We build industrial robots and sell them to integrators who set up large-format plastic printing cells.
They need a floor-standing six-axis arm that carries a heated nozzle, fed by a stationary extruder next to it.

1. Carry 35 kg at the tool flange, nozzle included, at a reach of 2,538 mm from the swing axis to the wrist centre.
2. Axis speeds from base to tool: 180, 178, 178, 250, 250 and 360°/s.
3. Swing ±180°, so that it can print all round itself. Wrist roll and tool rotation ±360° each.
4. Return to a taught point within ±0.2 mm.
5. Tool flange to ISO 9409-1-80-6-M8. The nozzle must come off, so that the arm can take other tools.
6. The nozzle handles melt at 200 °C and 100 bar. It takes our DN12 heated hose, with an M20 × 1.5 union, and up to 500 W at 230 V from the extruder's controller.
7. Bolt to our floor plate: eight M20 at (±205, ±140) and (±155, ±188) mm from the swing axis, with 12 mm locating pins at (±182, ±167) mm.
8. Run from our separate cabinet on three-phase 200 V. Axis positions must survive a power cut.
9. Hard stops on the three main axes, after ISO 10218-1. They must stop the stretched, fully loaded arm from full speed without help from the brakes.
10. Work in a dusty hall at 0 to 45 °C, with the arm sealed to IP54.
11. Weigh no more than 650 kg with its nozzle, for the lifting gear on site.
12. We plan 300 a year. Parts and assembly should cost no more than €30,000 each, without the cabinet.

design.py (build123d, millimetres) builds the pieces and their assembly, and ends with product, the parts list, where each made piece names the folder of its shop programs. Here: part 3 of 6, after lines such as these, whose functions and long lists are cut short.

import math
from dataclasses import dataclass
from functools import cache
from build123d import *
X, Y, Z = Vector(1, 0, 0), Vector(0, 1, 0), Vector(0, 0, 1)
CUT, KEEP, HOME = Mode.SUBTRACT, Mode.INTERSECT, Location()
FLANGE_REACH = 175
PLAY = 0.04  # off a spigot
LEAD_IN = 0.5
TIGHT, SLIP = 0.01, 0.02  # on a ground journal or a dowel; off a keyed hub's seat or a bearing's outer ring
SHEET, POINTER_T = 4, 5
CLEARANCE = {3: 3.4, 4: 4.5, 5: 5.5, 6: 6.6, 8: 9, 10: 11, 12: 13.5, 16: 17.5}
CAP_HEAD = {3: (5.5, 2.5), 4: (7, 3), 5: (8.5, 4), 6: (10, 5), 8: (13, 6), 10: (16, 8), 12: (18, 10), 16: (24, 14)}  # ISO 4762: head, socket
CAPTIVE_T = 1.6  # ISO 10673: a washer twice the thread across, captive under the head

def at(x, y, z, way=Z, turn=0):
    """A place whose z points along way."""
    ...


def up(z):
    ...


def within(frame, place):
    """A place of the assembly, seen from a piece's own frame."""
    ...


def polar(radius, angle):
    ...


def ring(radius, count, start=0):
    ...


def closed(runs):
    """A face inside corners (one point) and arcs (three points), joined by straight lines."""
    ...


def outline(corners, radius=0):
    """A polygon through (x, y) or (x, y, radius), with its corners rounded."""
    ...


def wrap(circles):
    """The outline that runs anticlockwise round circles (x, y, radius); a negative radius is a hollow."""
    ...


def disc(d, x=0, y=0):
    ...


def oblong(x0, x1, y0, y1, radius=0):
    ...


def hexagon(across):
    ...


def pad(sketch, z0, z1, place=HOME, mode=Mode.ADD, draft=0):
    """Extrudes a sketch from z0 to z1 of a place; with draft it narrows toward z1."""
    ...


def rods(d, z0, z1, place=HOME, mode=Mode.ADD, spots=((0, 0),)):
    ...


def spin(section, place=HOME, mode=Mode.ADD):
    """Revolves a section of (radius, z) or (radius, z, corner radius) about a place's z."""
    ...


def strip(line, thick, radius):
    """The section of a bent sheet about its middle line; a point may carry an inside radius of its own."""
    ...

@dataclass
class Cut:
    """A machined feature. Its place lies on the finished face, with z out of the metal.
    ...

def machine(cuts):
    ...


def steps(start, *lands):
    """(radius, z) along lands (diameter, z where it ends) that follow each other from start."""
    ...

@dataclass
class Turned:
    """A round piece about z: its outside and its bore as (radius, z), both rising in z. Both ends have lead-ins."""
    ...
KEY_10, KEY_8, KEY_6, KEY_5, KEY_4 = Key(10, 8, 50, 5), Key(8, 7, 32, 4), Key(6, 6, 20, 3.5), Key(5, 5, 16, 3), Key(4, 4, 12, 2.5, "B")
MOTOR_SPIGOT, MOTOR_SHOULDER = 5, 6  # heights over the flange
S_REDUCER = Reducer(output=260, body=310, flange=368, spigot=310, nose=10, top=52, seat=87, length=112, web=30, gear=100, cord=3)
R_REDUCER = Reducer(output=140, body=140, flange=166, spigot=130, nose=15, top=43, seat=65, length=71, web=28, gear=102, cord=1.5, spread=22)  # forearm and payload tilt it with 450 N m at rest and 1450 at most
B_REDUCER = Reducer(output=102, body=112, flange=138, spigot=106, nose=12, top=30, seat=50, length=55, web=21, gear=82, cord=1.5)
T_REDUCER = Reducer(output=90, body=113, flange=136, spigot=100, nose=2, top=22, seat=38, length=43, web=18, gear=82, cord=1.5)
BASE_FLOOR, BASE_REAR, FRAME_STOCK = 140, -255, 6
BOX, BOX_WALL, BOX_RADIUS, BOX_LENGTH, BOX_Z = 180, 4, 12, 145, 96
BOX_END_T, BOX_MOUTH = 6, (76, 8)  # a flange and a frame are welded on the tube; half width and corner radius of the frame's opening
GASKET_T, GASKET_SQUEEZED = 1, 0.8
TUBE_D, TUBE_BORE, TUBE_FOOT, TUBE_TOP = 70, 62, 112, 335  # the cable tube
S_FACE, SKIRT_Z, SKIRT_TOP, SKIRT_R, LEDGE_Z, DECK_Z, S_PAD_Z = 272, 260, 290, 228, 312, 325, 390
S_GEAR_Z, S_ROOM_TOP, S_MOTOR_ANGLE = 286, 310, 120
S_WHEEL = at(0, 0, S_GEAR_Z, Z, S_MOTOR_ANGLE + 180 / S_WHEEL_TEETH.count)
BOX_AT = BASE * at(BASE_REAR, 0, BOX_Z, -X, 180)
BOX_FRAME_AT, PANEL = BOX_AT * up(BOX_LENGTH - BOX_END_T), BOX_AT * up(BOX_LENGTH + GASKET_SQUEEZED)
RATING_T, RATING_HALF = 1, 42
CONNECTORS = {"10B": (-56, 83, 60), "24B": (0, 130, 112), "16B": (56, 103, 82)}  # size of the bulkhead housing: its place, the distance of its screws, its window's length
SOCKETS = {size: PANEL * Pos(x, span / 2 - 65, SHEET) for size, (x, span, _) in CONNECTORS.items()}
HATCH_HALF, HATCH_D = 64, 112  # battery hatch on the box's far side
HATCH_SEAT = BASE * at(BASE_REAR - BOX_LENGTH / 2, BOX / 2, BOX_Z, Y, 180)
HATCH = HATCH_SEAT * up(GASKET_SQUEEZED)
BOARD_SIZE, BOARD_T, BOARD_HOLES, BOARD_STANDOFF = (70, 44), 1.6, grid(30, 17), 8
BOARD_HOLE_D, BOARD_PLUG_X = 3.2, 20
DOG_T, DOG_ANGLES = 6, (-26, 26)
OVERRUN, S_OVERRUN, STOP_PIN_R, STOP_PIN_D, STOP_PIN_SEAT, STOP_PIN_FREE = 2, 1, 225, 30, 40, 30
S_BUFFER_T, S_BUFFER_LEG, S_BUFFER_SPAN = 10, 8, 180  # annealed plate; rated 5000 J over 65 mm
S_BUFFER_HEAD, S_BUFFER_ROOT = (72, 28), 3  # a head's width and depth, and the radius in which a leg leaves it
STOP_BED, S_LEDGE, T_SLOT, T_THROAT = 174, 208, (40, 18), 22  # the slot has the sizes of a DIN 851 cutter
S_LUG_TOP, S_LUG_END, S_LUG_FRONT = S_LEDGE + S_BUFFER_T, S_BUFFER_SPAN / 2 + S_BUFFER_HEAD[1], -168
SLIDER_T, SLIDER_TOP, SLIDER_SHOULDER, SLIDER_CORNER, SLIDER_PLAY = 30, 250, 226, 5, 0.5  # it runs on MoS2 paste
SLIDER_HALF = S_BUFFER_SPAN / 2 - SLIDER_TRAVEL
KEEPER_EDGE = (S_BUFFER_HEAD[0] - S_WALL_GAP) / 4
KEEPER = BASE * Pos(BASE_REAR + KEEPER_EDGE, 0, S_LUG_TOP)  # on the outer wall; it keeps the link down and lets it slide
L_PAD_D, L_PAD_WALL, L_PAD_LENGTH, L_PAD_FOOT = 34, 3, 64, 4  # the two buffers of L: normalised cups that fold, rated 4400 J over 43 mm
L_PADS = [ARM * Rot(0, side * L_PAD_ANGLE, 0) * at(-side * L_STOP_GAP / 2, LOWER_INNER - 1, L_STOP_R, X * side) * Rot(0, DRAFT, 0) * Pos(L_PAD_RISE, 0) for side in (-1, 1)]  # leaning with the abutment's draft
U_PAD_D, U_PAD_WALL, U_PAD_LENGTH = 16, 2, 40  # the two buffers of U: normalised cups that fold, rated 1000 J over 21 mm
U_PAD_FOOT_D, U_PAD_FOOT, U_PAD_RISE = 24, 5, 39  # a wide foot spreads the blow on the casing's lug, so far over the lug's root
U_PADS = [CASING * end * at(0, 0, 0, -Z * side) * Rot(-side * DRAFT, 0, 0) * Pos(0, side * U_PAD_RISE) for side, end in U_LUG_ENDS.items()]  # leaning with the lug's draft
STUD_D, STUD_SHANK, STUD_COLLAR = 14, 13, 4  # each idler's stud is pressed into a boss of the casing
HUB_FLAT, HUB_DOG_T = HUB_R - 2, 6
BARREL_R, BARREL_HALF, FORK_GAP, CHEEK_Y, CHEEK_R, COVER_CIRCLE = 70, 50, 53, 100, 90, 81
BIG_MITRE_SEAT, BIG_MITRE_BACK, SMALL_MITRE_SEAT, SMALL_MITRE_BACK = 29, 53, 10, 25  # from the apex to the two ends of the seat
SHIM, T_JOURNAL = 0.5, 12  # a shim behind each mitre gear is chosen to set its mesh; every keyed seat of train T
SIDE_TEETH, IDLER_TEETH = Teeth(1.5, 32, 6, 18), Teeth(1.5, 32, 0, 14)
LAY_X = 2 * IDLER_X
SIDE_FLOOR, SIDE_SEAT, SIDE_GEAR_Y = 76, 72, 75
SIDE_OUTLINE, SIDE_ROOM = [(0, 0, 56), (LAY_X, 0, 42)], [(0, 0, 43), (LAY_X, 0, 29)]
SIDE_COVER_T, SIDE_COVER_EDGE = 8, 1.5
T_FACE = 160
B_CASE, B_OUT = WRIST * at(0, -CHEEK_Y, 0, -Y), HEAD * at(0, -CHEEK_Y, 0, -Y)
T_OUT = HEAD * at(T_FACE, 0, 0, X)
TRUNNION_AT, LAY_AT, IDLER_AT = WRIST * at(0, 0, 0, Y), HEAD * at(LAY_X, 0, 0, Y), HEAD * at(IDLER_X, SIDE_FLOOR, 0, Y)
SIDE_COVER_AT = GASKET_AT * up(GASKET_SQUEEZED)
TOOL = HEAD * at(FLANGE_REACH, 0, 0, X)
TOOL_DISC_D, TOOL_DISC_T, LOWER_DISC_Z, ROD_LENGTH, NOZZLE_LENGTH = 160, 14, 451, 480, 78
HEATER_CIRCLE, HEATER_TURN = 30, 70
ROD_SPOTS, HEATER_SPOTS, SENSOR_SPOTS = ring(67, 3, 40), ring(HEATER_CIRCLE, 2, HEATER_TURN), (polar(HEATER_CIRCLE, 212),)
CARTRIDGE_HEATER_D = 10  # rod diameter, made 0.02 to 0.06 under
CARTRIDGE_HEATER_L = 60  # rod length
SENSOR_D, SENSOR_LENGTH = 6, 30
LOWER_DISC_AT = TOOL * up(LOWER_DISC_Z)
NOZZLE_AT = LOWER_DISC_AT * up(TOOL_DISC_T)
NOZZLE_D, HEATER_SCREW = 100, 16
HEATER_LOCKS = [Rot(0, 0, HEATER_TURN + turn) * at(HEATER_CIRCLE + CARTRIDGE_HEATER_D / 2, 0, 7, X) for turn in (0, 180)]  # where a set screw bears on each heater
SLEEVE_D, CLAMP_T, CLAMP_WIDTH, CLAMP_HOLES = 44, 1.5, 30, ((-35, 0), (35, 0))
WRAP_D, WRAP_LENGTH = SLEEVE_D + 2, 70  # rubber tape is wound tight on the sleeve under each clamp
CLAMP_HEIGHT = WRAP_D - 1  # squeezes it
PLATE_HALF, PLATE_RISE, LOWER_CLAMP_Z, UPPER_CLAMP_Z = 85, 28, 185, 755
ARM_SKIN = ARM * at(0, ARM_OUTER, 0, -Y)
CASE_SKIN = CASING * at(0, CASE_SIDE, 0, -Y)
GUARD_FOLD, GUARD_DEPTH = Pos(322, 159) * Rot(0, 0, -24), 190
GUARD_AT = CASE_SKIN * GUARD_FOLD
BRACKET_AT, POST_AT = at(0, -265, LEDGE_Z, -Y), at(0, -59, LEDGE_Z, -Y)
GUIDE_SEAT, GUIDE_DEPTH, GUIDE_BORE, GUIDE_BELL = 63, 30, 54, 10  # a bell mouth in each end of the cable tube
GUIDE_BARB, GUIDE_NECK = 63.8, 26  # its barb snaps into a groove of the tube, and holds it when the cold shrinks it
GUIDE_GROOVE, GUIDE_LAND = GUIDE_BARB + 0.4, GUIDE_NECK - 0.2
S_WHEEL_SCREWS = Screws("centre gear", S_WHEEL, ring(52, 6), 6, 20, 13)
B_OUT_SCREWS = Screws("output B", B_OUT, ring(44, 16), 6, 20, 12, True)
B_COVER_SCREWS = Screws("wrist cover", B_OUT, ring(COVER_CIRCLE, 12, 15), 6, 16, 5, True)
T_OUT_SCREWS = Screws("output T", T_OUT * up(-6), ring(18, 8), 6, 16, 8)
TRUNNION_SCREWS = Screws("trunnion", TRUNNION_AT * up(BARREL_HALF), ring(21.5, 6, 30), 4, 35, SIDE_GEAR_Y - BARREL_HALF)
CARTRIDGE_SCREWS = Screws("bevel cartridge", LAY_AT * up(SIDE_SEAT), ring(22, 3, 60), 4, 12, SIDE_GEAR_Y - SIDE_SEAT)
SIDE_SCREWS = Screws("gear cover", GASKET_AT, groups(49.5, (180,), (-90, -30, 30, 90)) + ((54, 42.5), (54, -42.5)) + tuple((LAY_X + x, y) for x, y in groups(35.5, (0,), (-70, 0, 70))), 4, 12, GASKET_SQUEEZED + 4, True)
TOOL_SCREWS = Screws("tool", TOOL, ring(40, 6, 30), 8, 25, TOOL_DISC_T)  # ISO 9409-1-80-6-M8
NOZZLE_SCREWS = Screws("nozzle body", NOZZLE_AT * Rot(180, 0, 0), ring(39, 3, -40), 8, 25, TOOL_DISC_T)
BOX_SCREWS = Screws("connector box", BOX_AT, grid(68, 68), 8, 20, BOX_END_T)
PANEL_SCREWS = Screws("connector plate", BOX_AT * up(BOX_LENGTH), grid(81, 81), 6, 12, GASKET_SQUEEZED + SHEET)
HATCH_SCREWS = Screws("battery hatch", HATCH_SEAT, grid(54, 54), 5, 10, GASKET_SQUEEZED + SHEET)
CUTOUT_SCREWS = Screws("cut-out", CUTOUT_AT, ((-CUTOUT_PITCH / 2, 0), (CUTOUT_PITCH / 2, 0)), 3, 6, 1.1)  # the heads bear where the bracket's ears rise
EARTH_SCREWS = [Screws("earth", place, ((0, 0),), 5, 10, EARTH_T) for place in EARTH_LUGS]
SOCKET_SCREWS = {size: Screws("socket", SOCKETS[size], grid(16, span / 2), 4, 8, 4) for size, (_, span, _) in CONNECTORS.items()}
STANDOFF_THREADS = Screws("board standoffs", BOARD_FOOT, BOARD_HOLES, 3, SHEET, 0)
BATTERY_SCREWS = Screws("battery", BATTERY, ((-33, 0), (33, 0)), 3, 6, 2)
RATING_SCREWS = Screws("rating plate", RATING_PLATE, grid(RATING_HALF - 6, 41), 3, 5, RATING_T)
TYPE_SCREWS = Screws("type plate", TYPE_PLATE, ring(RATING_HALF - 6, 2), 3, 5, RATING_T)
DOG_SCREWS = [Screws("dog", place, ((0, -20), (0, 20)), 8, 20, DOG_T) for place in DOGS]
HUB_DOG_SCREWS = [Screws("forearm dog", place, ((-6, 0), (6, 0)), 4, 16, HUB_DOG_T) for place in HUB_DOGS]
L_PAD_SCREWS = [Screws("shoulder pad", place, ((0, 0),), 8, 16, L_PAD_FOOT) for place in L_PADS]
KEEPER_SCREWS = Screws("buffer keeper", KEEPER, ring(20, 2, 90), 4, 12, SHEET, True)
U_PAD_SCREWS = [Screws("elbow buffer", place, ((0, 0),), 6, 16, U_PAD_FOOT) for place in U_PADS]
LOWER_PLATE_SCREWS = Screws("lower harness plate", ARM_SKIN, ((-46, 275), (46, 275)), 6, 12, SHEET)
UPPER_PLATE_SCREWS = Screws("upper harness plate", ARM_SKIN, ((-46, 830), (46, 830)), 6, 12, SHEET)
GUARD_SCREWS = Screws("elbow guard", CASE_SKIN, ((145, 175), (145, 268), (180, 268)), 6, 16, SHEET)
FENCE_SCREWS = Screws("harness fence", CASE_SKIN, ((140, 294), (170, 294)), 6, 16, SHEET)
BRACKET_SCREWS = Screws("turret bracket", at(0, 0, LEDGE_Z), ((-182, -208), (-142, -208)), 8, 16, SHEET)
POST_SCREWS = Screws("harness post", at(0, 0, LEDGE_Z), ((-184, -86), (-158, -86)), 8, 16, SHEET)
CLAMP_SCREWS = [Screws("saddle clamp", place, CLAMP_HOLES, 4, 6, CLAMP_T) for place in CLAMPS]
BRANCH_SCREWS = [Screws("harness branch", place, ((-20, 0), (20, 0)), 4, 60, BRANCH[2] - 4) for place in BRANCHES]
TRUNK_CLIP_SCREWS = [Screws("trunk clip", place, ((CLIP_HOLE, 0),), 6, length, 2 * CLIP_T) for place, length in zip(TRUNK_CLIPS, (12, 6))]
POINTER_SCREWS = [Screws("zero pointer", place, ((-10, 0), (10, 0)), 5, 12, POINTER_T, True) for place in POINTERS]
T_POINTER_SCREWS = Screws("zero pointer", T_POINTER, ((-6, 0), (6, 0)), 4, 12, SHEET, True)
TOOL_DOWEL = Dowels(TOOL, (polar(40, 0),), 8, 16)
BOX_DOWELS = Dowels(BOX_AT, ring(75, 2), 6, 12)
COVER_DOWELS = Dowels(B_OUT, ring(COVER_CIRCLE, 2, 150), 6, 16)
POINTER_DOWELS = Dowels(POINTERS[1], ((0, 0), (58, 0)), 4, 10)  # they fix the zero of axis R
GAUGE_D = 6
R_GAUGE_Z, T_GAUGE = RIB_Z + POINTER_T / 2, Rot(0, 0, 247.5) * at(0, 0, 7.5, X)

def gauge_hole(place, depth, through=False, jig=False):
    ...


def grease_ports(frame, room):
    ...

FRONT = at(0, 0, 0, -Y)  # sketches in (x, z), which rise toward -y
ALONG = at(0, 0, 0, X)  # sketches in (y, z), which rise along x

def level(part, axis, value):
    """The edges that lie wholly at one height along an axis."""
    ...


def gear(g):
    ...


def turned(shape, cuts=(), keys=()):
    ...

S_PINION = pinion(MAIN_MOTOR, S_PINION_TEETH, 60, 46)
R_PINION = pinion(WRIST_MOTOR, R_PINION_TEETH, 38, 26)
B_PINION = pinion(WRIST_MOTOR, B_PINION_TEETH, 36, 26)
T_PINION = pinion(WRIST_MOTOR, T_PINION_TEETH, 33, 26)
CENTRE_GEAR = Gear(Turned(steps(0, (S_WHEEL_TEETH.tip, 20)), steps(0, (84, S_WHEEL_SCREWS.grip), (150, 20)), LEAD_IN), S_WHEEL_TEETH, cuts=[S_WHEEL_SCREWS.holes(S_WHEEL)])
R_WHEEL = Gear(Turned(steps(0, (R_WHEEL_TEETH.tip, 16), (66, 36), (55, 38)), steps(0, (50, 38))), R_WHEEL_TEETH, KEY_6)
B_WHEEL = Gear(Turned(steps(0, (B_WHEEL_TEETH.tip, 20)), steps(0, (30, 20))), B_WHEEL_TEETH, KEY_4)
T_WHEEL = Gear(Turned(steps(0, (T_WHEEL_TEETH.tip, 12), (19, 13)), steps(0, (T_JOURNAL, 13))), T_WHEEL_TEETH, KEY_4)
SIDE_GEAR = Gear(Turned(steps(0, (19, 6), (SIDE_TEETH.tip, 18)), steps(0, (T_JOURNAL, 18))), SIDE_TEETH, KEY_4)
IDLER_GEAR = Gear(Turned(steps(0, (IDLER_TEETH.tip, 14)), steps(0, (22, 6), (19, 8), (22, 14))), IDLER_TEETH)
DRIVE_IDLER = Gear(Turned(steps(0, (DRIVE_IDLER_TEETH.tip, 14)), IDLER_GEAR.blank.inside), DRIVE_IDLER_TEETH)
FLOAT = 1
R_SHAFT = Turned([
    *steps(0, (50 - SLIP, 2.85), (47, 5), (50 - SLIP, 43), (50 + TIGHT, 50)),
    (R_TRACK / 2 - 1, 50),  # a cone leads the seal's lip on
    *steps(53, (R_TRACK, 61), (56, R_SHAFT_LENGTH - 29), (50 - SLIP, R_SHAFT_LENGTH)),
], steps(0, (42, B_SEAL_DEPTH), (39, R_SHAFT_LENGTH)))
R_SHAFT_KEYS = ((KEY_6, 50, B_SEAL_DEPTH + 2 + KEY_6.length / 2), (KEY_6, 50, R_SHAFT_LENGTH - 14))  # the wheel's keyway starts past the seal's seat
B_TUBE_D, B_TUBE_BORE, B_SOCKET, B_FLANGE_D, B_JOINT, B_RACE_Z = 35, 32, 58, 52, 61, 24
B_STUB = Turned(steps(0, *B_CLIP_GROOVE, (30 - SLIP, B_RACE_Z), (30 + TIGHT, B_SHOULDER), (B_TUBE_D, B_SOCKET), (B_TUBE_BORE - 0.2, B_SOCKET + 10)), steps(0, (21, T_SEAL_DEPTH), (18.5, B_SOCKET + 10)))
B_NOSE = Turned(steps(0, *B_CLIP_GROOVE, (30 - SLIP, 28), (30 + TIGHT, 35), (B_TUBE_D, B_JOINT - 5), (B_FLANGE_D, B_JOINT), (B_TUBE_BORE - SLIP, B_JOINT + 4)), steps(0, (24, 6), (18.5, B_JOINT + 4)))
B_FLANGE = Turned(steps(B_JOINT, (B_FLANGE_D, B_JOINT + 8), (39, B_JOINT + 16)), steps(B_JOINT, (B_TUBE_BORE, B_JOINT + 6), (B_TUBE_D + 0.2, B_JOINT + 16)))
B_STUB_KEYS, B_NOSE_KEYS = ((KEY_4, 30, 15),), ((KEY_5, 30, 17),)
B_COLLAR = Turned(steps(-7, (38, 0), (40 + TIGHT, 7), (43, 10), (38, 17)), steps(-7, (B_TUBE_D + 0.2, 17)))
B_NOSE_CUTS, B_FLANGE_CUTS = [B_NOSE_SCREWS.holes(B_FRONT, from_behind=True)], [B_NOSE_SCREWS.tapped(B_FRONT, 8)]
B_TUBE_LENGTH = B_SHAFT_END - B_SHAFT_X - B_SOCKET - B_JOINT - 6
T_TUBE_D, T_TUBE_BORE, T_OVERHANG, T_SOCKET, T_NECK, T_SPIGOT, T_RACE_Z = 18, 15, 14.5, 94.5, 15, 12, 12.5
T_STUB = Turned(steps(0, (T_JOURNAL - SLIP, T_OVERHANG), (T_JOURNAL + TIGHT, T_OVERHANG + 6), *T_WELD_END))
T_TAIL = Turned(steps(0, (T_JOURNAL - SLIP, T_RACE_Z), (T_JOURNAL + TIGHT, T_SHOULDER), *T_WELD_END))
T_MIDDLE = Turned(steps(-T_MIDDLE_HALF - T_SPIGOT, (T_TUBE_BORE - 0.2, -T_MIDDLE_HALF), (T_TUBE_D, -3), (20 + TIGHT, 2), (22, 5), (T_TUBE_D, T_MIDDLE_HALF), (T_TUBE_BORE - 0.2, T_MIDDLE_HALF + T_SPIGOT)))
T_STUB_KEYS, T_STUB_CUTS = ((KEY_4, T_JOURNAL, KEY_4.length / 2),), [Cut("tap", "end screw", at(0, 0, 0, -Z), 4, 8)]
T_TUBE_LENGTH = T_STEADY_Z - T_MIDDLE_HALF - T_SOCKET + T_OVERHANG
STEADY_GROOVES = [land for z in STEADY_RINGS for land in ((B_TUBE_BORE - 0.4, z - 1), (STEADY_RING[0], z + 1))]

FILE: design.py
STEADY_SLEEVE = Turned(steps(-8, *STEADY_GROOVES, (B_TUBE_BORE - 0.4, 8)), steps(-8, (25.5, -2), (27, 8)), LEAD_IN)
CROSS_START, CROSS_END = SMALL_MITRE_SEAT + 0.5, SIDE_GEAR_Y + SIDE_TEETH.z1 - 0.5
CROSS_SHAFT = Turned(steps(CROSS_START, (T_JOURNAL - SLIP, SMALL_MITRE_BACK), (T_JOURNAL + TIGHT, SMALL_MITRE_BACK + 6), (T_NECK, SIDE_GEAR_Y - 6), (T_JOURNAL + TIGHT, SIDE_GEAR_Y), (T_JOURNAL - SLIP, CROSS_END)))
CROSS_KEYS = ((KEY_4, T_JOURNAL, CROSS_START + KEY_4.length / 2), (KEY_4, T_JOURNAL, CROSS_END - KEY_4.length / 2))
CROSS_CUTS = [Cut("tap", "end screw", at(0, 0, CROSS_START, -Z), 4, 8), Cut("tap", "end screw", at(0, 0, CROSS_END), 4, 8)]
CARTRIDGE_BORE = steps(SMALL_MITRE_BACK, (24, SMALL_MITRE_BACK + 6), (21, SIDE_GEAR_Y - 6 - FLOAT), (24, SIDE_GEAR_Y))  # the bearing at the mitre gear locates the shaft, and the other floats
SEAL_TRACK = 55  # under the bearing's bore, with a 20 degree cone for the lip, DIN 3760
TRUNNION = Turned([
    *steps(SMALL_MITRE_BACK, (34 - PLAY, BARREL_HALF)),
    (SEAL_TRACK / 2 - 2, BARREL_HALF),
    *steps(BARREL_HALF + 5.5, (SEAL_TRACK, SIDE_SEAT - 10.5)),
    (30 - LEAD_IN, SIDE_SEAT - 10.5),
    *steps(SIDE_SEAT - 9.5, (60 + TIGHT, SIDE_SEAT), (65, SIDE_GEAR_Y)),
], CARTRIDGE_BORE)
TRUNNION_CUTS = [TRUNNION_SCREWS.holes(TRUNNION_AT)]
CARTRIDGE = Turned(steps(SMALL_MITRE_BACK, (34 - PLAY, SIDE_SEAT), (53, SIDE_GEAR_Y)), CARTRIDGE_BORE)
CARTRIDGE_CUTS = [CARTRIDGE_SCREWS.holes(LAY_AT)]
IDLER_PIN = Turned(steps(-3.5, (10 - SLIP, 0), (14, 4), (10 + TIGHT, 18)), steps(-3.5, (CLEARANCE[4], 18)))
IDLER_STUD = Turned(steps(-STUD_COLLAR - STUD_SHANK, (STUD_D + 0.04, -STUD_COLLAR), (20, -1), (13.5, 0), (10 + TIGHT, 14)), edge=LEAD_IN)
IDLER_STUD_CUTS = [Cut("tap", "end screw", up(14), 4, 8)]
TUBE_INSIDE = steps(TUBE_FOOT, (GUIDE_SEAT, TUBE_FOOT + GUIDE_LAND), (GUIDE_GROOVE, TUBE_FOOT + GUIDE_DEPTH + 1), (TUBE_BORE, TUBE_TOP - GUIDE_DEPTH - 1), (GUIDE_GROOVE, TUBE_TOP - GUIDE_LAND), (GUIDE_SEAT, TUBE_TOP))
CABLE_TUBE = Turned(steps(TUBE_FOOT, (TUBE_D + 0.08, BASE_FLOOR), (75, BASE_FLOOR + 8), (TUBE_D, TUBE_TOP)), TUBE_INSIDE, 1)
CABLE_GUIDE = Turned([
    (GUIDE_SEAT / 2 - LEAD_IN, -GUIDE_DEPTH),  # a 20 degree cone leads the barb in
    *steps(2.5 - GUIDE_DEPTH, (GUIDE_BARB, -GUIDE_NECK), (GUIDE_SEAT + 0.1, 0), (GUIDE_BORE + 2 * GUIDE_BELL + 3, GUIDE_BELL)),
], [*steps(-GUIDE_DEPTH, (GUIDE_BORE, 0)), (GUIDE_BORE / 2 + GUIDE_BELL, GUIDE_BELL)], 1)
STOP_PIN = Turned(steps(-STOP_PIN_SEAT, (STOP_PIN_D + 0.05, STOP_PIN_FREE)), edge=1.5)
SLIDER_FOOT, SLIDER_RIB = (oblong(-wide / 2, wide / 2, -SLIDER_HALF, SLIDER_HALF, SLIDER_CORNER) for wide in (T_SLOT[0] - 2, T_THROAT - SLIDER_PLAY))
SLIDER_FOOT_H, SLIDER_H = T_SLOT[1] - SLIDER_PLAY, SLIDER_TOP - STOP_BED
SLIDER_CUTS = [Cut("face", "way for the stop pin", at(0, side * (SLIDER_T / 2 + 32), SLIDER_SHOULDER - STOP_BED), size=(T_THROAT, 64), above=SLIDER_TOP - SLIDER_SHOULDER) for side in (-1, 1)]
SHOULDER_PAD = Turned(steps(-L_PAD_LENGTH, (L_PAD_D, 0)), steps(-L_PAD_LENGTH, (L_PAD_D - 2 * L_PAD_WALL, -L_PAD_FOOT), (0, 0)))
SHOULDER_PAD_CUTS = [L_PAD_SCREWS[0].holes(L_PADS[0] * Rot(180, 0, 0), from_behind=True)]
ELBOW_BUFFER = Turned(steps(-U_PAD_LENGTH, (U_PAD_D, -U_PAD_FOOT), (U_PAD_FOOT_D, 0)), steps(-U_PAD_LENGTH, (U_PAD_D - 2 * U_PAD_WALL, -U_PAD_FOOT), (0, 0)))
ELBOW_BUFFER_CUTS = [U_PAD_SCREWS[0].holes(U_PADS[0] * Rot(180, 0, 0), from_behind=True)]


def make_s_pinion():
    return gear(S_PINION)


def make_r_pinion():
    return gear(R_PINION)


def make_b_pinion():
    return gear(B_PINION)


def make_t_pinion():
    return gear(T_PINION)


def make_centre_gear():
    return gear(CENTRE_GEAR)


def make_r_wheel():
    return gear(R_WHEEL)


def make_b_wheel():
    return gear(B_WHEEL)


def make_t_wheel():
    return gear(T_WHEEL)


def make_side_gear():
    return gear(SIDE_GEAR)


def make_idler_gear():
    return gear(IDLER_GEAR)


def make_drive_idler():
    return gear(DRIVE_IDLER)


def make_idler_stud():
    return turned(IDLER_STUD, IDLER_STUD_CUTS)


def make_r_shaft():
    return turned(R_SHAFT, keys=R_SHAFT_KEYS)


def make_b_shaft_end():
    return turned(B_STUB, keys=B_STUB_KEYS)


def make_b_shaft_nose():
    return turned(B_NOSE, B_NOSE_CUTS, B_NOSE_KEYS)


def make_b_shaft_flange():
    return turned(B_FLANGE, B_FLANGE_CUTS)


def make_t_shaft_end():
    return turned(T_STUB, T_STUB_CUTS, T_STUB_KEYS)


def make_t_shaft_tail():
    return turned(T_TAIL, T_STUB_CUTS, T_STUB_KEYS)


def make_t_shaft_middle():
    return turned(T_MIDDLE)


def make_b_shaft_collar():
    return turned(B_COLLAR)


def make_steady_sleeve():
    return turned(STEADY_SLEEVE)


def tube(d, bore, length):
    with BuildPart() as piece:
        with BuildSketch():
            Circle(d / 2)
            Circle(bore / 2, mode=CUT)
        extrude(amount=length)
    return piece.part


def make_b_shaft_tube():
    return tube(B_TUBE_D, B_TUBE_BORE, B_TUBE_LENGTH)


def make_t_shaft_tube():
    return tube(T_TUBE_D, T_TUBE_BORE, T_TUBE_LENGTH)


def make_cross_shaft():
    return turned(CROSS_SHAFT, CROSS_CUTS, CROSS_KEYS)


def make_trunnion():
    return turned(TRUNNION, TRUNNION_CUTS)


def make_bevel_cartridge():
    return turned(CARTRIDGE, CARTRIDGE_CUTS)


def make_idler_pin():
    return turned(IDLER_PIN)


def make_cable_tube():
    return turned(CABLE_TUBE)


def make_cable_guide():
    with BuildPart() as guide:
        spin([(r, GUIDE_BELL, GUIDE_BELL) if (2 * r, z) == (GUIDE_BORE, 0) else (r, z) for r, z in CABLE_GUIDE.section])
    return guide.part


def make_stop_pin():
    return turned(STOP_PIN)


def make_stop_slider():
    with BuildPart() as slider:
        pad(SLIDER_FOOT, 0, SLIDER_FOOT_H)
        pad(SLIDER_RIB, SLIDER_FOOT_H, SLIDER_H)
        machine(SLIDER_CUTS)
    return slider.part


def make_swing_buffer():
    waist, ear, neck = T_THROAT / 2 + S_BUFFER_LEG, S_BUFFER_HEAD[0] / 2, S_BUFFER_SPAN / 2
    quarter = [(waist, neck), (ear, neck), (ear, S_LUG_END)]
    half = [(x, -y) for x, y in quarter[::-1]] + quarter
    with BuildPart() as link:
        pad(outline([(side * x, side * y, S_BUFFER_ROOT if x == waist else 1) for side in (1, -1) for x, y in half]), 0, S_BUFFER_T)
        pad(oblong(-T_THROAT / 2, T_THROAT / 2, -neck, neck, SLIDER_CORNER), 0, S_BUFFER_T, mode=CUT)
    return link.part


def make_buffer_keeper():
    with BuildPart() as keeper:
        pad(oblong(-KEEPER_EDGE, KEEPER_EDGE + S_BUFFER_ROOT + S_BUFFER_LEG - 1, -28, 28, 3), 0, SHEET)
        machine([KEEPER_SCREWS.holes(KEEPER)])
    return keeper.part


def make_shoulder_pad():
    return turned(SHOULDER_PAD, SHOULDER_PAD_CUTS)


def make_elbow_buffer():
    return turned(ELBOW_BUFFER, ELBOW_BUFFER_CUTS)


# ---------------------------------------------------------------- wrist covers, flange and nozzle frame

WRIST_COVER = Turned([*steps(-4, (148 - 3 * PLAY, 0), (2 * CHEEK_R, 7)), (CHEEK_R - 2, 9), (57, 11), (54, 15)], [(B_REDUCER.output / 2, -4), (B_REDUCER.output / 2, 0), (0, 0), (0, 15)], LEAD_IN)
WRIST_COVER_CUTS = [
    B_OUT_SCREWS.sunk(B_OUT, 3),
    B_COVER_SCREWS.sunk(B_OUT, 6),
    B_OUT_SCREWS.holes(B_OUT),
    B_COVER_SCREWS.holes(B_OUT),
    Cut("ream", "dowels and gauge pin", up(10), GAUGE_D, 10, (*COVER_DOWELS.spots, (-COVER_CIRCLE, 0)), through=True),
]
FLANGE_T = FLANGE_REACH - T_FACE
TOOL_FLANGE = Turned(steps(-5.5, (50 - PLAY, 0), (100, FLANGE_T)), steps(-5.5, (16, FLANGE_T - 6), (50, FLANGE_T)), LEAD_IN)  # ISO 9409-1-80-6-M8
TOOL_FLANGE_CUTS = [T_OUT_SCREWS.sunk(T_OUT, 7), TOOL_DOWEL.below(T_OUT)]
TOOL_FLANGE_JIG = [Cut("drill", "output T", up(2), CLEARANCE[6], 7.5, T_OUT_SCREWS.spots, through=True), TOOL_SCREWS.tapped(T_OUT, FLANGE_T), gauge_hole(T_GAUGE * up(50), 10, jig=True)]
GEAR_COVER_CUTS = [SIDE_SCREWS.sunk(SIDE_COVER_AT, 4), Cut("drill", "gear cover", up(4), CLEARANCE[4], 4, SIDE_SCREWS.spots, through=True)]
GEAR_COVER_JIG = grease_ports(SIDE_COVER_AT, "side gears")
UPPER_DISC = Turned([*steps(-4, (50 - PLAY, 0)), (TOOL_DISC_D / 2 - LEAD_IN, 0), *steps(LEAD_IN, (TOOL_DISC_D, TOOL_DISC_T))], steps(-4, (20, TOOL_DISC_T)), LEAD_IN)
UPPER_DISC_CUTS = [TOOL_SCREWS.holes(TOOL), Cut("tap", "rods", up(TOOL_DISC_T), 12, TOOL_DISC_T, ROD_SPOTS, through=True), TOOL_DOWEL.over(TOOL, jig=True)]
LOWER_DISC = Turned(steps(0, (TOOL_DISC_D, TOOL_DISC_T)), steps(0, (40, TOOL_DISC_T)), LEAD_IN)
LOWER_DISC_CUTS = [
    NOZZLE_SCREWS.holes(LOWER_DISC_AT),
    CUTOUT_SCREWS.tapped(LOWER_DISC_AT),
    EARTH_SCREWS[1].tapped(LOWER_DISC_AT),
    Cut("drill", "rods", up(TOOL_DISC_T), CLEARANCE[12], TOOL_DISC_T, ROD_SPOTS, through=True),
    Cut("drill", "heater leads", up(TOOL_DISC_T), 8, TOOL_DISC_T, HEATER_SPOTS, through=True),
    Cut("drill", "sensor lead", up(TOOL_DISC_T), 4.5, TOOL_DISC_T, SENSOR_SPOTS, through=True),
]
MELT_BORE, MELT_THREAD, MELT_PITCH, MELT_GRIP = 12, 20, 1.5, 23
NOZZLE_BODY = Turned([*steps(-TOOL_DISC_T - 4, (40 - PLAY, 0), (NOZZLE_D, 54)), (18, NOZZLE_LENGTH)], steps(-TOOL_DISC_T - 4, (MELT_BORE, NOZZLE_LENGTH)), LEAD_IN)
NOZZLE_PORTS = [Cut("tap", "melt port", place, MELT_THREAD, MELT_GRIP + 2, fine=MELT_PITCH) for place in (at(0, 0, -TOOL_DISC_T - 4, -Z), up(NOZZLE_LENGTH))]
NOZZLE_BODY_CUTS = [
    NOZZLE_SCREWS.tapped(NOZZLE_AT),
    Cut("ream", "heaters", Rot(180, 0, 0), CARTRIDGE_HEATER_D, CARTRIDGE_HEATER_L, tuple((x, -y) for x, y in HEATER_SPOTS)),
    Cut("ream", "thermocouple", Rot(180, 0, 0), SENSOR_D, SENSOR_LENGTH, tuple((x, -y) for x, y in SENSOR_SPOTS)),
]
HEATER_WALL = (NOZZLE_D - CARTRIDGE_HEATER_D) / 2 - HEATER_CIRCLE
NOZZLE_JIG = [Cut("tap", "set screw", lock * up(HEATER_WALL), 5, HEATER_WALL + 1, through=True) for lock in HEATER_LOCKS]
TIP_HEX, TIP_HEAD = 30, 15
NOZZLE_TIP = Turned([(MELT_THREAD / 2 - 1, -MELT_GRIP), *steps(1 - MELT_GRIP, (MELT_THREAD, -3), (17.6, 0), (34, TIP_HEAD)), (13, TIP_HEAD), (5, 27)], steps(-MELT_GRIP, (6, 27)))


def make_wrist_cover():
    return turned(WRIST_COVER, WRIST_COVER_CUTS)


def make_tool_flange():
    return turned(TOOL_FLANGE, TOOL_FLANGE_CUTS + TOOL_FLANGE_JIG)


def make_gear_cover():
    with BuildPart() as cover:
        pad(wrap(SIDE_OUTLINE), 0, SIDE_COVER_T)
        chamfer(level(cover, Z, SIDE_COVER_T), SIDE_COVER_EDGE)
        machine(GEAR_COVER_CUTS + GEAR_COVER_JIG)
    return cover.part


def make_cover_gasket():
    with BuildPart() as gasket:
        pad(wrap(SIDE_OUTLINE), 0, GASKET_T)
        pad(wrap(SIDE_ROOM), 0, GASKET_T, mode=CUT)
        rods(CLEARANCE[4], 0, GASKET_T, mode=CUT, spots=SIDE_SCREWS.spots)
    return gasket.part


def make_upper_disc():
    return turned(UPPER_DISC, UPPER_DISC_CUTS)


def make_lower_disc():
    return turned(LOWER_DISC, LOWER_DISC_CUTS)


def make_nozzle_body():
    return turned(NOZZLE_BODY, NOZZLE_PORTS + NOZZLE_BODY_CUTS + NOZZLE_JIG)


def make_nozzle_tip():
    with BuildPart() as tip:
        spin(NOZZLE_TIP.section)
        pad(hexagon(TIP_HEX), -MELT_GRIP, 30, mode=KEEP)
    return tip.part


# ---------------------------------------------------------------- connector box and sheet metal

PANEL_TAPS = [screws.tapped(PANEL, SHEET) for screws in SOCKET_SCREWS.values()]
HATCH_TAPS = [STANDOFF_THREADS.tapped(HATCH, SHEET), BATTERY_SCREWS.tapped(HATCH, SHEET)]
BOX_CUTS = [Cut("pocket", "way for the battery", within(BOX_AT, HATCH_SEAT), HATCH_D, BOX_WALL + 0.5)]
BOX_TAPS = [screws.tapped(BOX_AT, BOX_WALL) for screws in (RATING_SCREWS, TYPE_SCREWS, HATCH_SCREWS)]
BOX_FLANGE_CUTS = [Cut("ream", "dowel", up(BOX_END_T), BOX_DOWELS.d, BOX_END_T, BOX_DOWELS.spots, through=True)]
BOX_FRAME_TAPS = [PANEL_SCREWS.tapped(BOX_FRAME_AT, BOX_END_T)]
LOWER_PLATE_TAPS = [CLAMP_SCREWS[1].tapped(ARM_SKIN, SHEET)]
UPPER_PLATE_TAPS = [CLAMP_SCREWS[2].tapped(ARM_SKIN, SHEET)]
GUARD_TAPS = [CLAMP_SCREWS[3].tapped(GUARD_AT, SHEET), Cut("tap", "cable tie seats", up(GUARD_DEPTH + SHEET), 4, SHEET, ((-37, -9), (-37, -37)), through=True)]
BRACKET_TAPS = [CLAMP_SCREWS[0].tapped(BRACKET_AT, SHEET), Cut("tap", "cable tie seats", up(SHEET), 4, SHEET, ((-195, 37), (-170, 37), (-124, 22)), through=True)]
POST_TAPS = [screws.tapped(POST_AT, SHEET) for screws in (BRANCH_SCREWS[0], TRUNK_CLIP_SCREWS[1])]
FENCE_TAPS = [BRANCH_SCREWS[1].tapped(CASE_SKIN, SHEET)]
POINTER_TIP = 128
POINTER_NOTCH_X = (POINTER_TIP - 9, POINTER_TIP + 5)
POINTER_NOTCH = wrap([(x, 0, GAUGE_D / 2) for x in POINTER_NOTCH_X])  # for the gauge pin
POINTER_CUTS = [Cut("ream", "dowel", up(POINTER_T), POINTER_DOWELS.d, POINTER_T, POINTER_DOWELS.spots, through=True)]
LOW, HIGH = SHEET / 2, PLATE_RISE + SHEET / 2


def square(half, radius):
    return oblong(-half, half, -half, half, radius)


def make_connector_box():
    with BuildPart() as box:
        pad(square(BOX / 2, BOX_RADIUS), BOX_END_T, BOX_LENGTH - BOX_END_T)
        pad(square(BOX / 2 - BOX_WALL, BOX_RADIUS - BOX_WALL), 0, BOX_LENGTH, mode=CUT)
        machine(BOX_CUTS + BOX_TAPS)
    return box.part


def make_connector_plate():
    with BuildPart() as plate:
        add(flat(square(BOX / 2, BOX_RADIUS), SHEET, PANEL_SCREWS, PANEL_TAPS))
        for size, (*_, window) in CONNECTORS.items():
            pad(oblong(-17.5, 17.5, -window / 2, window / 2, 3), -SHEET, 0, within(PANEL, SOCKETS[size]), CUT)
    return plate.part


def flat(sketch, thick, screws, taps=(), window=None):
    with BuildPart() as plate:
        pad(sketch, 0, thick)
        if window:
            pad(window, 0, thick, mode=CUT)
        rods(CLEARANCE[screws.m], 0, thick, mode=CUT, spots=screws.spots)
        if taps:
            machine(taps)
    return plate.part


def make_box_flange():
    return flat(square(BOX / 2, BOX_RADIUS), BOX_END_T, BOX_SCREWS, BOX_FLANGE_CUTS, oblong(-56, 56, -66, 72, 12))


def make_box_frame():
    with BuildPart() as frame:
        pad(square(BOX / 2, BOX_RADIUS), 0, BOX_END_T)
        pad(square(*BOX_MOUTH), 0, BOX_END_T, mode=CUT)
        machine(BOX_FRAME_TAPS)
    return frame.part


def make_plate_gasket():
    return flat(square(BOX / 2, BOX_RADIUS), GASKET_T, PANEL_SCREWS, window=square(*BOX_MOUTH))


def make_battery_hatch():
    return flat(square(HATCH_HALF, 8), SHEET, HATCH_SCREWS, HATCH_TAPS)


def make_hatch_gasket():
    return flat(square(HATCH_HALF, 8), GASKET_T, HATCH_SCREWS, window=disc(HATCH_D))


def make_rating_plate():
    return flat(oblong(-RATING_HALF, RATING_HALF, -47, 47, 3), RATING_T, RATING_SCREWS)


def make_type_plate():
    return flat(oblong(-RATING_HALF, RATING_HALF, -15, 15, 3), RATING_T, TYPE_SCREWS)

def make_forearm_dog():
    return flat(oblong(-14, 14, -14, 14, 3), HUB_DOG_T, HUB_DOG_SCREWS[0])


def make_turret_dog():
    return flat(oblong(-17, 17, -32, 32, 4), DOG_T, DOG_SCREWS[0])


def pointer_blank():
    return flat(oblong(-20, POINTER_TIP, -10, 10, 2), POINTER_T, POINTER_SCREWS[0])


def make_zero_pointer():
    with BuildPart() as pointer:
        add(pointer_blank())
        pad(POINTER_NOTCH, 0, POINTER_T, mode=CUT)
        machine(POINTER_CUTS)
    return pointer.part


def make_flange_pointer():
    return flat(outline([(-13, -12), (44, -12), (54, -7), (54, 7), (44, 12), (-13, 12)], 2), SHEET, T_POINTER_SCREWS)


def make_harness_fence():
    return flat(outline([(128, 283), (182, 283), (182, 345, 6), (240, 345, 12), (272, 312), (298, 336), (250, 384, 30), (120, 384), (120, 345), (128, 335)], 3), SHEET, FENCE_SCREWS, FENCE_TAPS)


def make_battery_board():
    with BuildPart() as board:
        pad(oblong(-BOARD_SIZE[0] / 2, BOARD_SIZE[0] / 2, -BOARD_SIZE[1] / 2, BOARD_SIZE[1] / 2), 0, BOARD_T)
        rods(BOARD_HOLE_D, 0, BOARD_T, mode=CUT, spots=BOARD_HOLES)
    return board.part


def make_lower_harness_plate():
    with BuildPart() as plate:
        pad(strip([(88, HIGH), (228, HIGH), (256, LOW), (287, LOW)], SHEET, SHEET), -PLATE_HALF - 1, PLATE_HALF + 1, ALONG)
        pad(oblong(-PLATE_HALF, PLATE_HALF, 88, 287, 6), -1, 40, mode=KEEP)
        rods(CLEARANCE[6], 0, SHEET, mode=CUT, spots=LOWER_PLATE_SCREWS.spots)
        machine(LOWER_PLATE_TAPS)
    return plate.part


def make_upper_harness_plate():
    with BuildPart() as plate:
        pad(strip([(720, HIGH - 14), (734, HIGH), (788, HIGH), (812, LOW), (848, LOW), (872, HIGH), (910, HIGH), (924, HIGH - 14)], SHEET, SHEET), -PLATE_HALF, PLATE_HALF, ALONG)
        rods(CLEARANCE[6], 0, SHEET, mode=CUT, spots=UPPER_PLATE_SCREWS.spots)
        machine(UPPER_PLATE_TAPS)
    return plate.part


def make_elbow_guard():
    """A channel: one leg on the casing, the web across the lower arm's plane, the other leg over the harness. The web is x = 0.
    It is cut back to clear the arm and its harness plate while the elbow's buffer folds."""
    top = GUARD_DEPTH + SHEET / 2
    with BuildPart() as guard:
        pad(strip([(-240, LOW), (0, LOW), (0, top), (-110, top)], SHEET, SHEET), -80, 170, FRONT)
        pad(outline([(-250, -180), (10, -180), (10, -58), (-112, -58, 20), (-172, -78, 6), (-224, 36, 6), (-168, 60, 6), (-150, 22, 10), (-75, 22, 20), (-25, 56, 10), (10, 56), (10, 90), (-250, 90)]), -1, 30, mode=CUT)
        pad(outline([(-120, -180), (10, -180), (10, -154), (-62, -154, 6), (-104, -88, 6), (-58, -46, 10), (-52, 2, 10), (-28, 18, 10), (10, 18), (10, 90), (-120, 90)]), top - 25, top + 5, mode=CUT)
        for edge in ([(-58, 29), (-58, top - 50, 10), (-154, top - 12, 4), (-154, top - 6), (-180, top - 6), (-180, 29)], [(56, 29), (56, 60, 10), (18, top - 40, 10), (18, top - 6), (90, top - 6), (90, 29)]):
            pad(outline(edge), -5, 5, ALONG, CUT)
        rods(CLEARANCE[6], 0, SHEET, GUARD_FOLD.inverse(), CUT, GUARD_SCREWS.spots)
        machine(GUARD_TAPS)
    return guard.part


def angle_bracket(face, foot, screws, frame, taps, radius=SHEET):
    """An upright plate whose foot lies on y = 0 and reaches to z = foot."""
    with BuildPart() as bracket:
        pad(strip([(220, LOW), (LOW, LOW), (LOW, foot)], SHEET, radius), -230, -50, ALONG)
        pad(face, -100, 100, mode=KEEP)
        machine([screws.holes(frame), *taps])
    return bracket.part


def make_turret_bracket():
    face = outline([(-203, -1), (-122, -1), (-122, 14, 3), (-84, 14, 4), (-76, 34, 4), (-108, 114, 4), (-146, 100, 4), (-160, 54, 4), (-203, 54, 4)])
    return angle_bracket(face, -72, BRACKET_SCREWS, BRACKET_AT, BRACKET_TAPS)


def make_harness_post():
    face = outline([(-197, -1), (-145, -1), (-145, 130, 8), (-106, 154, 4), (-106, 200, 4), (-197, 200, 4)])
    return angle_bracket(face, 42, POST_SCREWS, POST_AT, POST_TAPS, 2 * SHEET)


def make_saddle_clamp():
    side, low, r = WRAP_D / 2 + 0.25 + CLAMP_T / 2, CLAMP_T / 2, WRAP_D / 2 - 1
    top = CLAMP_HEIGHT + low
    with BuildPart() as clamp:
        pad(strip([(-43, low), (-side, low), (-side, top, r), (side, top, r), (side, low), (43, low)], CLAMP_T, CLAMP_T), -CLAMP_WIDTH, CLAMP_WIDTH, FRONT)
        pad(oblong(-43, 43, -CLAMP_WIDTH / 2, CLAMP_WIDTH / 2, 3), -1, 60, mode=KEEP)
        rods(CLEARANCE[4], 0, CLAMP_T, mode=CUT, spots=CLAMP_HOLES)
    return clamp.part


# ---------------------------------------------------------------- bought: servo motors

PLUG_THREADS, SIGNAL_THREAD, TIE_SCREW = {23: 1, 40: 1.5}, 12, (5, 30)


def octagon(across):
    return outline(ring(across / 2 / math.cos(math.pi / 8), 8, 22.5), 8)


def motor_frame(m):
    half, r, (_, race, wide) = m.flange / 2, m.body / 2, m.bearing
    with BuildPart() as frame:
        pad(oblong(-half, half, -half, half, m.flange / 8), -m.thick, 0)
        pad(octagon(m.body), m.frame_end, -m.thick)
        spin([(0, m.brake_end), (r - 8, m.brake_end), (r - 8, -1), (m.spigot / 2 - PLAY / 2, -1), (m.spigot / 2 - PLAY / 2, MOTOR_SPIGOT), (0, MOTOR_SPIGOT)])
        add([Rot(0, 0, 12 * k + 6) * Pos(r - 9, -2.5, m.frame_end - 0.6 * m.brake) * Solid.make_box(8, 5, 0.6 * m.brake) for k in range(30)])  # fins round the brake
        pad(oblong(r - 2, r + m.plug + 8, -m.plug / 2 - 7.5, m.plug / 2 + 7.5, 4), m.frame_end + 8, m.frame_end + 58)  # terminal box
        rods(m.plug, 0, 10, m.power_socket)
        for place in m.tie_screws:
            rods(10, m.frame_end + 25 + m.thick, 0, place)
            rods(9, 0, 25, place, CUT)
            rods(TIE_SCREW[0], -TIE_SCREW[1], 0, place, CUT)
        bore = steps(m.brake_end, (m.shaft + 2, m.brake_end + 4), (m.body - 26, m.frame_end - 4), (race - 6, m.frame_end), (race, m.frame_end + wide), (m.body - 12, -wide - 6), (race, -6), (m.shaft + 6.2, MOTOR_SPIGOT))
        spin([(0, m.brake_end), *bore, (0, MOTOR_SPIGOT)], mode=CUT)
        rods(CLEARANCE[m.bolt], -m.thick, 0, mode=CUT, spots=m.spots)
    return frame.part


def motor_stator(m):
    r, bore, z0, z1 = m.body / 2 - 6, 0.28 * m.body, m.frame_end + 28, -34
    with BuildPart() as stator:
        spin([(bore, z0), (bore + 3, z0), (bore + 3, z0 - 13, 5), (r - 6, z0 - 13, 5), (r - 6, z0), (r, z0), (r, z1), (r - 6, z1), (r - 6, z1 + 13, 5), (bore + 3, z1 + 13, 5), (bore + 3, z1), (bore, z1)])
    return stator.part


def motor_rotor(m):
    """Shaft with the encoder's disc, the brake's disc and the magnets."""
    journal, tail = m.bearing[0], m.brake_end - 9
    lands = steps(tail, (36, tail + 2), (10, m.brake_end - 2), (m.shaft, m.frame_end - 10), (m.body - 44, m.frame_end - 4.3), (journal, m.frame_end + 28), (0.56 * m.body - 1.6, -34), (journal, MOTOR_SHOULDER), (m.shaft, m.shaft_end))
    with BuildPart() as rotor:
        spin(Turned(lands).section, Rot(0, 0, 180))
        m.key.in_shaft(m.shaft, m.key_z)
        rods(m.end_thread, m.shaft_end - 2 * m.end_thread, m.shaft_end, mode=CUT)
    return rotor.part


def motor_brake(m):
    """Magnet body with its coil, and the sprung armature plate."""
    r, bore, z0, z1 = m.body / 2 - 13, m.shaft / 2 + 3, m.brake_end + 4, m.frame_end - 10.3
    with BuildPart() as brake:
        spin([(bore, z0), (r, z0), (r, z1 - 7), (r - 6, z1 - 7), (r - 6, z0 + 6), (bore + 8, z0 + 6), (bore + 8, z1 - 6), (r - 1, z1 - 6), (r - 1, z1), (bore, z1)])
    return brake.part


def motor_encoder(m):
    """The absolute encoder's board on its collar."""
    r, z = m.cap_d / 2 - 8, m.brake_end
    with BuildPart() as encoder:
        spin([(0, z - 11), (22, z - 11), (22, z), (26, z), (26, z - 11), (r, z - 11), (r, z - 13), (0, z - 13)])
        pad(oblong(-7, 7, -7, 7), z - 15, z - 13)
        pad(oblong(-8, 8, 2 - r, 10 - r), z - 20, z - 13)
    return encoder.part


def motor_cap(m):
    r, z = m.cap_d / 2, -m.length
    with BuildPart() as cap:
        spin([(0, z), (r, z, 4), (r, m.brake_end), (0, m.brake_end)])
        rods(18, -8, 0, m.signal_socket)
        rods(SIGNAL_THREAD, 0, 8, m.signal_socket)
        rods(m.cap_d - 6, z + 3, m.brake_end, mode=CUT)
    return cap.part


def race_section(r0, r1, z0, z1):
    """Two rings and the ball between them, as one section."""
    wall, z, ball = (r1 - r0) * 0.28, (z0 + z1) / 2, min(r1 - r0, z1 - z0) * 0.3
    half = [(r0, z0), (r0 + wall, z0), (r0 + wall, z - 0.6 * ball), ((r0 + r1) / 2, z - ball), (r1 - wall, z - 0.6 * ball), (r1 - wall, z0), (r1, z0)]
    return half + [(r, 2 * z - height) for r, height in half[::-1]]


def motor_bearing(m):
    bore, race, wide = m.bearing
    with BuildPart() as bearing:
        spin(race_section(bore / 2 + 0.02, race / 2, 0, wide))
    return bearing.part


def plug(thread):
    """A keyed circular plug; its nut runs on the socket's thread."""
    with BuildPart() as body:
        spin(Turned([*steps(0, (thread + 6, 14), (thread + 3, thread + 14)), (0.35 * thread, thread + 22)]).section)
        rods(thread, 0, 11, mode=CUT)
    return body.part


# ---------------------------------------------------------------- bought: cycloidal reducers; discs centred and spur teeth plain

S_BORE, CRANK_GEAR_T = 77, 9


def cycloid_layout(r):
    """Radius of the crank circle, diameters of a crank and a post, and the discs' lower and upper height."""
    return (r.output + r.gear) / 4, 0.09 * r.output, 0.13 * r.output, CRANK_GEAR_T + 1 + 0.45 * r.web - r.length, -r.web


def main_bearing_size(r):
    return r.output / 2, r.output / 2 + 0.3 * (r.body - r.output), 0.4 * r.web


def main_bearing_heights(r):
    *_, low, high = cycloid_layout(r)
    return high, low - main_bearing_size(r)[2]


def case_outside(r):
    groove = [(r.spigot - PLAY, r.o_ring_z - 0.68 * r.cord), (r.o_ring[0], r.o_ring_z + 0.68 * r.cord)]
    return Turned([]).side(steps(-r.length, *groove, (r.spigot - PLAY, -r.seat), (r.flange, -r.top), (r.body, -r.nose)), 1)


def cycloid_case(r, screws):
    *_, low, high = cycloid_layout(r)
    inner, outer, wide = main_bearing_size(r)
    bore = steps(-r.length, (r.output + 3, low - wide), (2 * outer, low), (r.output + 3, high), (2 * outer, high + wide), (r.output + 0.4, -r.nose))
    with BuildPart() as case:
        spin(case_outside(r) + bore[::-1])
        rods(0.03 * r.output, low + 1, high - 1, spots=ring(inner + 1.5, 40, 4.5))  # ring of pins
        rods(CLEARANCE[screws.m], -r.seat, -r.top, mode=CUT, spots=screws.spots)
    return case.part


def cycloid_carrier(r, frame, screws, dowel):
    circle, crank, post, low, high = cycloid_layout(r)
    with BuildPart() as carrier:
        spin(Turned(steps(high, (r.output - PLAY, 0)), steps(high, (r.gear + 0.1, 0))).section)
        rods(post, low, high, spots=ring(circle, 3, 90))
        rods(crank, 1 - r.length, high, spots=ring(circle, 3, 30))
        spin(Turned(steps(CRANK_GEAR_T + 1 - r.length, (r.output - PLAY, low)), steps(CRANK_GEAR_T + 1 - r.length, (r.gear + 0.1, low))).section)
        rods(2 * circle - r.gear - 1, -r.length, CRANK_GEAR_T - r.length, spots=ring(circle, 3, 30))  # the cranks' spur gears
        machine([*(s.threaded(frame) for s in screws), dowel.below(frame)])
    return carrier.part


def cycloid_disc(r):
    circle, crank, post, low, high = cycloid_layout(r)
    rim, thick = 0.485 * r.output + 1, (high - low) / 2 - 1
    lobes = [[Vector(*polar(rim - 2.5 * abs(t), 360 * (k + t / 2) / 39)) for t in (-1, 0, 1)] for k in range(39)]
    with BuildPart() as wheel:
        pad(closed(lobes), 0, thick)
        machine([Cut("drill", "", up(thick), d, thick, spots, through=True) for d, spots in ((r.gear + 6, ((0, 0),)), (post + 4, ring(circle, 3, 90)), (crank, ring(circle, 3, 30)))])
    return wheel.part


def main_bearing(r):
    inner, outer, wide = main_bearing_size(r)
    with BuildPart() as bearing:
        spin(race_section(inner, outer, 0, wide))
    return bearing.part


INPUT_WEB = 10  # between the motor shaft's end and the head of the screw that holds an input gear


def input_gear(r, m):
    """In the motor's frame."""
    top = m.shaft_end + INPUT_WEB
    with BuildPart() as sleeve:
        spin(Turned(steps(MOTOR_SHOULDER, (r.gear, top)), steps(MOTOR_SHOULDER, (m.shaft, m.shaft_end + 1), (CLEARANCE[m.end_thread], top)), 1).section, Rot(0, 0, 180))
        m.key.in_hub(m.shaft, MOTOR_SHOULDER, m.shaft_end)
    return sleeve.part


def centre_sleeve():
    r, top = S_REDUCER, S_GEAR_Z - S_FACE
    with BuildPart() as sleeve:
        spin(Turned(steps(-r.length, (r.gear, 0.1), (122, top), (84 - PLAY, top + 6)), steps(-r.length, (S_BORE, top + 6))).section)
        machine([S_WHEEL_SCREWS.threaded(S_WHEEL * up(-top))])
    return sleeve.part


# ---------------------------------------------------------------- bought: strain wave reducers; teeth plain

def roller_track(r):
    """Radius of the crossed rollers, the height of each ring of them, and their half diagonal."""
    z = -(r.nose + r.web) / 2
    return min(r.output, r.body - 16) / 2, sorted({z - r.spread, z}), min(5, (r.web - r.nose) / 2 - 1)


def wave_housing(r, screws, opening):
    """Rear wall, circular spline, and the outer ring of the crossed rollers."""
    (radius, heights, size), floor = roller_track(r), -r.web - r.spread - 1
    races = [corner for z in heights for corner in ((radius + 0.3, z - size + 0.3), (radius + size, z), (radius + 0.3, z + size - 0.3))]
    lands = (opening + 0.1, 2.9 - r.seat), (r.gear + 0.4, 14 - r.seat), *([] if r.spread else [(r.gear + 6, floor)])
    bore = [*steps(-r.length, *lands), (radius + 0.3, floor), *races, (radius + 0.3, -r.nose)]
    with BuildPart() as housing:
        spin(case_outside(r) + bore[::-1])
        rods(CLEARANCE[screws.m], -r.seat, -r.top, mode=CUT, spots=screws.spots)
    return housing.part


def wave_rollers(r):
    radius, _, size = roller_track(r)
    with BuildPart() as rollers:
        spin([(radius + x, y) for x, y in ring(size, 4)])
    return rollers.part


def wave_output(r, frame, screws, bore, cuts=()):
    """With a second bearing, a sleeve reaches back over the flexspline."""
    radius, heights, size = roller_track(r)
    rim, neck = (r.output - PLAY) / 2, radius - 0.3
    races = [corner for z in heights for corner in ((neck, z - size + 0.27), (radius - size - 0.03, z), (neck, z + size - 0.27))]
    sleeve = steps(-r.web, (r.gear + 2, -r.web - r.spread)) if r.spread else []
    with BuildPart() as output:
        spin([(bore / 2, -r.web), *sleeve, (neck, -r.web - r.spread), *races, (neck, 0.5 - r.nose), (rim, 0.5 - r.nose), (rim, -0.3), (rim - 0.3, 0), (bore / 2, 0)])
        machine([screws.threaded(frame), *cuts])
    return output.part


def flexspline(r):
    radius = r.gear / 2
    with BuildPart() as cup:
        spin([(21, -r.web), (21, -r.web - 2), (28, -r.web - 2), (29, -r.web - 1.5), (radius - 1, -r.web - 1.5), (radius - 1, 2 - r.seat), (radius, 2 - r.seat), (radius, -r.web - 0.5), (29, -r.web - 0.5), (28, -r.web)])
    return cup.part


def wave_generator(r, stub, inside=(), key=None, keys=()):
    """The cam inside the flexspline, over the lands of its input end."""
    with BuildPart() as cam:
        spin(Turned([*stub, *steps(stub[-1][1], (r.gear - 2.1, 14 - r.seat), (62, -r.web - 2.1))], inside).section, Rot(0, 0, 180))
        for shaft_key, d, z in keys:
            shaft_key.in_shaft(d, z)
        if key:
            key.in_hub(2 * inside[0][0], inside[0][1], inside[-1][1])
    return cam.part


B_INPUT_KEYS = ((KEY_5, 30, BIG_MITRE_SEAT + 12 - CHEEK_Y),)
T_INPUT_END = LAY_X + SMALL_MITRE_SEAT + 0.5 - T_FACE
T_INPUT_KEYS = ((KEY_4, T_JOURNAL, T_INPUT_END + KEY_4.length / 2),)


def wave_generator_r():
    r = R_REDUCER
    return wave_generator(r, steps(-r.length, (66, 3 - r.seat)), steps(-r.length, (50, -r.web - 2.1)), KEY_6)


def wave_generator_b():
    seat = BIG_MITRE_SEAT - CHEEK_Y
    return wave_generator(B_REDUCER, steps(seat - 4, (30, seat - 1.6), (28.6, seat), (30, BIG_MITRE_BACK - CHEEK_Y)), keys=B_INPUT_KEYS)


def wave_generator_t():
    with BuildPart() as cam:
        add(wave_generator(T_REDUCER, steps(T_INPUT_END, (T_JOURNAL, LAY_X + SMALL_MITRE_BACK - T_FACE), (20, 3 - T_REDUCER.seat)), keys=T_INPUT_KEYS))
        rods(4, T_INPUT_END, T_INPUT_END + 9, mode=CUT)
    return cam.part


# ---------------------------------------------------------------- bought: standard parts

def mitre_gear(module, count, face, bore, seat, back, recess, hub, nose, key):
    """Straight bevel teeth at 45 degrees; the cones' apex is the origin and a tooth stands on +x."""
    cone, virtual, pressure, s = module * count / math.sqrt(2), module * count / math.sqrt(2), math.radians(20), math.sqrt(0.5)

    def on_cone(rise, share=1):
        return (cone + rise) * s * share, (cone - rise) * s * share

    def flank(rise, side, z):
        roll = math.acos(min(virtual * math.cos(pressure) / (virtual + rise), 1))
        half = ((math.pi * module / 2 + 0.2) / (2 * virtual) + math.tan(roll) - roll - math.tan(pressure) + pressure) / s
        r, height = on_cone(rise)
        return Vector(*polar(r * z / height, side * math.degrees(half)), z)

    rises, toe = [module * k for k in (-1.25, -0.5, 0.25, 1.2)], 1 - face / cone
    near, far = ([flank(h, -1, z) for h in rises] + [flank(h, 1, z) for h in rises[::-1]] for z in (0.3 * cone, 0.85 * cone))
    sides = [near, far, *([near[k - 1], near[k], far[k], far[k - 1]] for k in range(len(near)))]
    gap = Solid(Shell([Face(Wire.make_polygon(side)) for side in sides]))
    root, heel = on_cone(-1.6 * module, toe), on_cone(-2.2 * module)
    front = [(bore / 2, seat), (recess / 2, seat), (recess / 2, root[1])]
    with BuildPart() as wheel:
        spin([*front, root, on_cone(module, toe), on_cone(module), heel, (hub / 2, heel[1]), (hub / 2, back - 2), (nose / 2, back - 2), (nose / 2, back), (bore / 2, back)])
        add([Rot(0, 0, 360 * (k + 0.5) / count) * gap for k in range(count)], mode=CUT)
        key.in_hub(bore, seat - 5, back)
    return wheel.part


BIG_MITRE_TEETH, SMALL_MITRE_TEETH = 34, 20


def make_large_mitre_gear():
    return mitre_gear(2, BIG_MITRE_TEETH, 11, 30, BIG_MITRE_SEAT + SHIM, BIG_MITRE_BACK - SHIM, 42, 41, 35.8, KEY_5)


def make_small_mitre_gear():
    return mitre_gear(1.5, SMALL_MITRE_TEETH, 6, T_JOURNAL, SMALL_MITRE_SEAT, SMALL_MITRE_BACK - SHIM, 18, 23, 19, KEY_4)


def cap_screw(m, length):
    head, socket = CAP_HEAD[m]
    with BuildPart() as screw:
        spin(Turned(steps(-length, (m, 0), (head, m)), edge=m / 12).section)
        pad(hexagon(socket), 0.45 * m, m, mode=CUT)
    return screw.part


def washer_screw(m, length):
    """z = 0 is the face of its captive washer."""
    with BuildPart() as screw:
        add(up(CAPTIVE_T) * cap_screw(m, length))
        rods(2 * m, 0, CAPTIVE_T)
    return screw.part


def pin(d, length):
    return turned(Turned(steps(0, (d + TIGHT, length)), edge=d / 10))


def diamond_pin(d, length):
    """A p6 shank under a head that bears on two lands, at +y and -y. Along x its hole may lie 0.12 mm off"""
    half, land = length / 2, d / 6
    flank = [(land / 2, -d), (land / 2, -0.48 * d), (0.36 * d, 0), (land / 2, 0.48 * d), (land / 2, d), (d, d), (d, -d)]
    with BuildPart() as piece:
        spin(Turned(steps(0, (d + 2 * TIGHT, half), (d - PLAY, length)), edge=d / 10).section)
        for turn in (0, 180):
            pad(outline(flank), half, length, Rot(0, 0, turn), CUT)
    return piece.part


def plain_washer(bore, d, thick):
    return tube(d, bore, thick)


def parallel_key(key):
    with BuildPart() as piece:
        pad(key.sketch(tight=0) if key.form == "A" else oblong(-key.length / 2, key.length / 2, -key.w / 2, key.w / 2), 0, key.h)
    return piece.part
